Hand-over after the visit to the plasma-etch customer

They build and service inductively coupled plasma (ICP) etchers for 200 mm wafers. They need a replaceable chamber liner: a ring around the plasma that keeps ions and etch gas off the aluminium chamber wall, keeps wall metal off the wafer, and carries the deposits out when it is removed for cleaning. Volume is 200 a year, for new tools and spares.

**Fits into (fixed, all on one axis)**
- Chamber bore 369 mm. At its top is a ledge in a recess of 379 mm; the ledge's inner edge has a 1 mm chamfer.
- Lid underside 9.5 mm above the ledge. It has a recess of 361 mm with a 1 mm chamfer at its mouth and a ceiling 22.5 mm above the ledge.
- Chamber and lid ring are aluminium, at 20 to 60 °C. Their own O-ring seals outside the liner. No flange standard applies.

**Needs**
- Shield the wall from the ledge down to at least 95 mm below it. Stay out of the space more than 120 mm below, which is for pumping.
- Leave at least 50 mm clear all round the wafer.
- Leave no gap behind the liner wider than 0.8 mm, or plasma may strike there.
- Never bind in the chamber, with the liner anywhere from 20 to 200 °C.
- Mass 6.5 kg at most. One person in clean-room gloves lifts it in and out from above.

**Duty**
- 1,000 W of RF at 13.56 MHz, of which about 800 W reaches the plasma. The liner must not load the coil's field, and must stay below 200 °C.
- Argon, oxygen, CF4, chlorine and boron trichloride plasmas.
- Wholly in vacuum, base pressure 1 × 10⁻⁶ mbar.
- Stripped in acid, rinsed and baked at least every six months, then used again.

---

**What the liner has to bear**

The O-ring is outside the liner and both its faces are in vacuum, so there is no pressure load. What remains is its own weight, heat, attack by the plasma, and handling. The hard requirement is the gap: under 0.8 mm behind the part, yet never binding while liner and chamber run at different temperatures.

For heat, I take the plasma as a cylinder that fills the liner. With a bore of 348 mm and a height of 130 mm, the side is 0.142 m² and the two ends together are 0.190 m², so the liner sees 43% of the boundary. Of 800 W, that is about 340 W.

**Which material can sit that close to the wall**

Anodised aluminium is the first thought: cheap to turn and hard to break. But a closed metal ring is a shorted turn in the coil's field. It also grows too much. At 368 mm diameter and 23.6 × 10⁻⁶/K, a rise of 180 K adds 1.56 mm, and a cold chamber bore leaves only 1 mm. It would jam.

Fused silica passes the field and hardly grows, but CF4 plasma etches it away.

Alumina insulates, absorbs almost no RF power and wears only slowly in the listed plasmas. At about 7.2 × 10⁻⁶/K the same diameter grows 368 × 7.2 × 10⁻⁶ × 180 = 0.48 mm. I choose 99.5% alumina, bare all over, because a glaze would bring sodium into the chamber. The price is brittleness, which then governs every edge.

**Hanging it, not clamping it**

The ledge invites a flange. I could clamp that flange under the lid, which would carry heat away better. But the hot ring has to slide on the cold ledge by about 0.24 mm a side, and a clamp would turn that movement into stress in a brittle part. So the liner hangs by its flange under its own weight, with no screws and no holes.

The flange is 378 mm across, which leaves 0.5 mm a side in the 379 mm recess. It is 9 mm thick, which leaves 0.5 mm under the lid.

**One straight bore, two wall thicknesses**

Above the flange, a short wall (the spigot) enters the lid recess and hides the joint from the plasma. At 360 mm diameter it has 0.5 mm a side in the 361 mm recess. It is 13 mm high, so the rim stands 22 mm above the ledge and 0.5 mm under the recess ceiling. I give it a 6 mm wall. I would scrap the liner at 4 mm, so there are 2 mm to lose to plasma and cleaning. That sets the bore at 348 mm, which clears a 200 mm wafer by 74 mm all round.

Below the flange, the simplest ring would carry the same 6 mm wall straight down. Its outside would then be 360 mm in a 369 mm bore, a gap of 4.5 mm, and plasma would strike behind it. The skirt therefore has to nearly fill the bore, and I make it 368 mm outside.

I could keep its wall at 6 mm by stepping the bore out to 356 mm below the flange. That saves about 1.8 kg, but puts a shoulder in the plasma where deposits gather and flake. I keep the bore straight and accept a 10 mm skirt wall. The skirt reaches 108 mm below the seat, between the 95 mm to be shielded and the 120 mm limit.

The volume is π/4 × [(368² − 348²) × 108 + (378² − 348²) × 9 + (360² − 348²) × 13] = 1,455 cm³. At 3.85 g/cm³ that is 5.6 kg, or 55 N.

**The seat is what the skirt leaves over**

A full skirt under a flange limited by its recess leaves a step of only 5 mm a side. The root radius takes 1 mm and the edge chamfer 0.5 mm, so the flat is 3.5 mm wide, from 370 to 377 mm diameter. The ledge's own chamfer means that contact starts at 371 mm, so a centred ring bears on 3 mm. The pressure is 55 N / (π × 374 × 3 mm²) = 0.016 MPa, which is nothing. With the ring pushed fully aside at 20 °C, 2.5 mm still bears at the narrowest place. Point contact is the real danger, so I ask for a seat flat within 0.05 mm.

Both flange roots have a plain 1 mm radius. An undercut would clear the neighbours too, but it would notch the wall. The 1 mm chamfers on ledge and lid clear these radii even with the ring pushed aside.

**Edges**

The rim is rounded into the bore at 4 mm. With a 0.5 mm chamfer outside, a flat 1.5 mm wide is left on top. The flange edges and the lower edge of the bore also get 0.5 mm. The outer edge of the foot gets 1 mm because it enters the chamber first. Together with the ledge's chamfer and the 0.5 mm gap, it catches the bore from 2.5 mm off centre. The foot keeps a land of 8.5 mm to stand on.

**Making 200 a year**

A steel pressing die of this size does not pay at 200 a year. I have the powder pressed isostatically on a mandrel, which the straight bore can leave. The blank is turned green at about 1.2 times final size, fired standing on its foot, and diamond-ground all over.

Firing can stray by 1%, or about 1.8 mm a side on the skirt. The blank therefore needs about 2 mm of stock on every face, ground down roughly before the last 0.25 mm comes off with fine wheels.

The finish grind takes two holdings:
1. Standing on the foot: rim, spigot, flange top and edge, and bore.
2. Standing on the flange top, which has a flat 7.5 mm wide: foot, skirt and seat. Seat and skirt come out square to each other because they share this holding.

Then come dye penetrant, measurement, an acid wash, a pure-water rinse, a bake and double bagging. There are no bought parts.

**Fitting it**

Vent the cooled chamber, open the lid, lift out the old liner and wipe the ledge. Check the new one for chips, lower it level until the flange sits, centre it in its recess, close the lid, pump down, and season with plasma.

**Check against the brief**

- **Shielded depth, at least 95 mm:** met, 107 mm down to the foot chamfer. The whole part ends at 108 mm, inside the 120 mm limit.
- **Wafer clearance, 50 mm:** met, 74 mm centred and over 73 mm pushed aside.
- **Never binds:** met once seated. With the liner at 200 °C and the chamber at 20 °C, the skirt keeps 0.5 − 0.48/2 = 0.26 mm a side. Spigot and flange keep about the same.
- **No gap over 0.8 mm:** met only along the walls of a centred ring. There the widest case, a cold liner in a 60 °C chamber, is 0.5 + 0.35/2 = 0.67 mm. Missed when the ring sits fully to one side: the far gap is then 1.0 mm cold and 1.35 mm in the warm chamber. Missed also at the chamfers; at the tip of the foot the gap is 1.5 mm. Nothing holds the ring central, so the fitter has to centre it. The liner needs a centring device that holds it within 0.1 mm of centre as it grows and leaves the customer's ledge as it is. The widest gap along the walls is then 0.67 + 0.1 = 0.77 mm, and whether the tolerances of bore and skirt fit in the last 0.03 mm is still to be checked. The chamfers guide the ring and lid, so I ask the buyer whether the wider gap may stay there.
- **Mass, 6.5 kg:** met, 5.6 kg.
- **One person, gloved:** missed. The spigot gives only a pinch grip. At a friction of 0.3, each hand must squeeze with 55 / (2 × 2 × 0.3) = 46 N. The ring must also be kept level: with 1 mm of play over a 108 mm skirt, it touches both sides of the bore at about half a degree of tilt when nearly home, and can wedge there. A lifting frame that hooks under the foot from inside the bore must carry it instead and keep it level; its hooks, and the room for them beside the wafer, have to be worked out.
- **Does not load the coil:** met by the material, which does not conduct.
- **Below 200 °C:** missed if the chamber walls are bare, to be tested if they are anodised. I estimate about 184 °C from radiation alone, off the bore as well as the outside, to a 60 °C chamber with anodised walls, which is a thin margin. Bare aluminium walls absorb far less and would leave it above 200 °C. The walls facing the liner must therefore be anodised, and I ask the buyer whether they are. Heat stress I estimate at up to 32 MPa, highest at the seat, against a strength of about 300 MPa.
- **Plasmas and repeated cleaning:** to be tested for wear. There are no pockets to hold acid.
- **Base pressure:** to be tested. There are no blind holes to trap gas.

The weak spots are chips, point contact on a dirty ledge, and sudden heating. The rough grinding of a ring this large is not costed.

The model that follows doesn't have these changes yet. Centring, lifting and wall finish must be settled before the liner is released, and so must the buyer's answer on the chamfers.

design.py (build123d, millimetres) builds the pieces and their assembly, and ends with product, the parts list, where each made piece names the folder of its shop programs. Its other words: order: each copy with the way it comes from, and how far; part_of: the larger machine; yearly: how many are made in a year; spec: the ratings, loads, sizes and flows of such a product.

FILE: design.py
"""Flanged alumina liner for the chamber of an ICP etcher."""

from build123d import *


SPIGOT_D = 360
SPIGOT_H = 13  # the wall above the flange
SPIGOT_WALL = 6
SKIRT_D = 368  # the wall below the flange, straight down to the foot
HEIGHT = 130
FLANGE_D = 378
FLANGE_T = 9
RIM_RADIUS = 4  # from the rim into the bore
ROOT_RADIUS = 1  # blends the flange into the spigot, and into the skirt
EDGE_CHAMFER = 0.5  # edges of rim, flange and bore
FOOT_CHAMFER = 1  # the edge that enters the chamber first

BORE_D = SPIGOT_D - 2 * SPIGOT_WALL
FLANGE_TOP = HEIGHT - SPIGOT_H
SEAT_Z = FLANGE_TOP - FLANGE_T  # flat underside that rests on the chamber's ledge


def circles(part, d):
    """The round edges of that diameter, lowest first."""
    return part.edges().filter_by(GeomType.CIRCLE).filter_by(lambda e: abs(2 * e.radius - d) < 0.01).sort_by(Axis.Z)


def make_liner():
    with BuildPart() as liner:
        # Skirt
        with BuildSketch():
            Circle(SKIRT_D / 2)
        extrude(amount=SEAT_Z)
        # Flange
        with BuildSketch(Plane.XY.offset(SEAT_Z)):
            Circle(FLANGE_D / 2)
        extrude(amount=FLANGE_T)
        # Spigot
        with BuildSketch(Plane.XY.offset(FLANGE_TOP)):
            Circle(SPIGOT_D / 2)
        extrude(amount=SPIGOT_H)
        # Bore, which faces the plasma
        Hole(BORE_D / 2)
        # No sharp corner is left to chip or to start a crack
        fillet(circles(liner, BORE_D)[-1], RIM_RADIUS)
        fillet([circles(liner, SKIRT_D)[-1], circles(liner, SPIGOT_D)[0]], ROOT_RADIUS)
        chamfer([*circles(liner, FLANGE_D), circles(liner, SPIGOT_D)[-1], circles(liner, BORE_D)[0]], EDGE_CHAMFER)
        chamfer(circles(liner, SKIRT_D)[0], FOOT_CHAMFER)
    return liner.part


if __name__ == "__main__":
    assembly = Compound(children=[
        Location((0, 0, 0)) * make_liner(),  # Liner-1
    ])

product = {
    "name": "ICP etcher ceramic chamber liner",
    "yearly": 200,
    "part_of": "ICP etcher",
    "pieces": {"Liner": {"folder": "liner", "material": "ceramic Al2O3", "finish": "#e3d8b8 ceramic"}},
    "order": [{"put": ["Liner-1"]}],
    "spec": {
        "size": [FLANGE_D, FLANGE_D, HEIGHT],
        "grams": 5600,
        # No flange standard applies: chamber bore 369 and lid recess 361, each with a chamfer of 1
        "mates": [
            ["Liner-1", "chamber ledge", [0, 0, SEAT_Z], [0, 0, -1]],
            ["Liner-1", "lid recess", [0, 0, FLANGE_TOP], [0, 0, 1]],
        ],
        "vacuum": ["Liner-1"],  # lies wholly in the vacuum and seals nothing
        "mbar": 1e-6,
        "wetted": ["Liner-1"],  # by process gas
        "meets": ["Ar plasma", "O2 plasma", "CF4 plasma", "Cl2", "BCl3"],
        "wafer": 200,
        "range_c": [20, 200],
        "bake_c": 200,
        "watts": 1000,  # the plasma's RF power; the liner draws none and takes about 340 as heat
    },
}
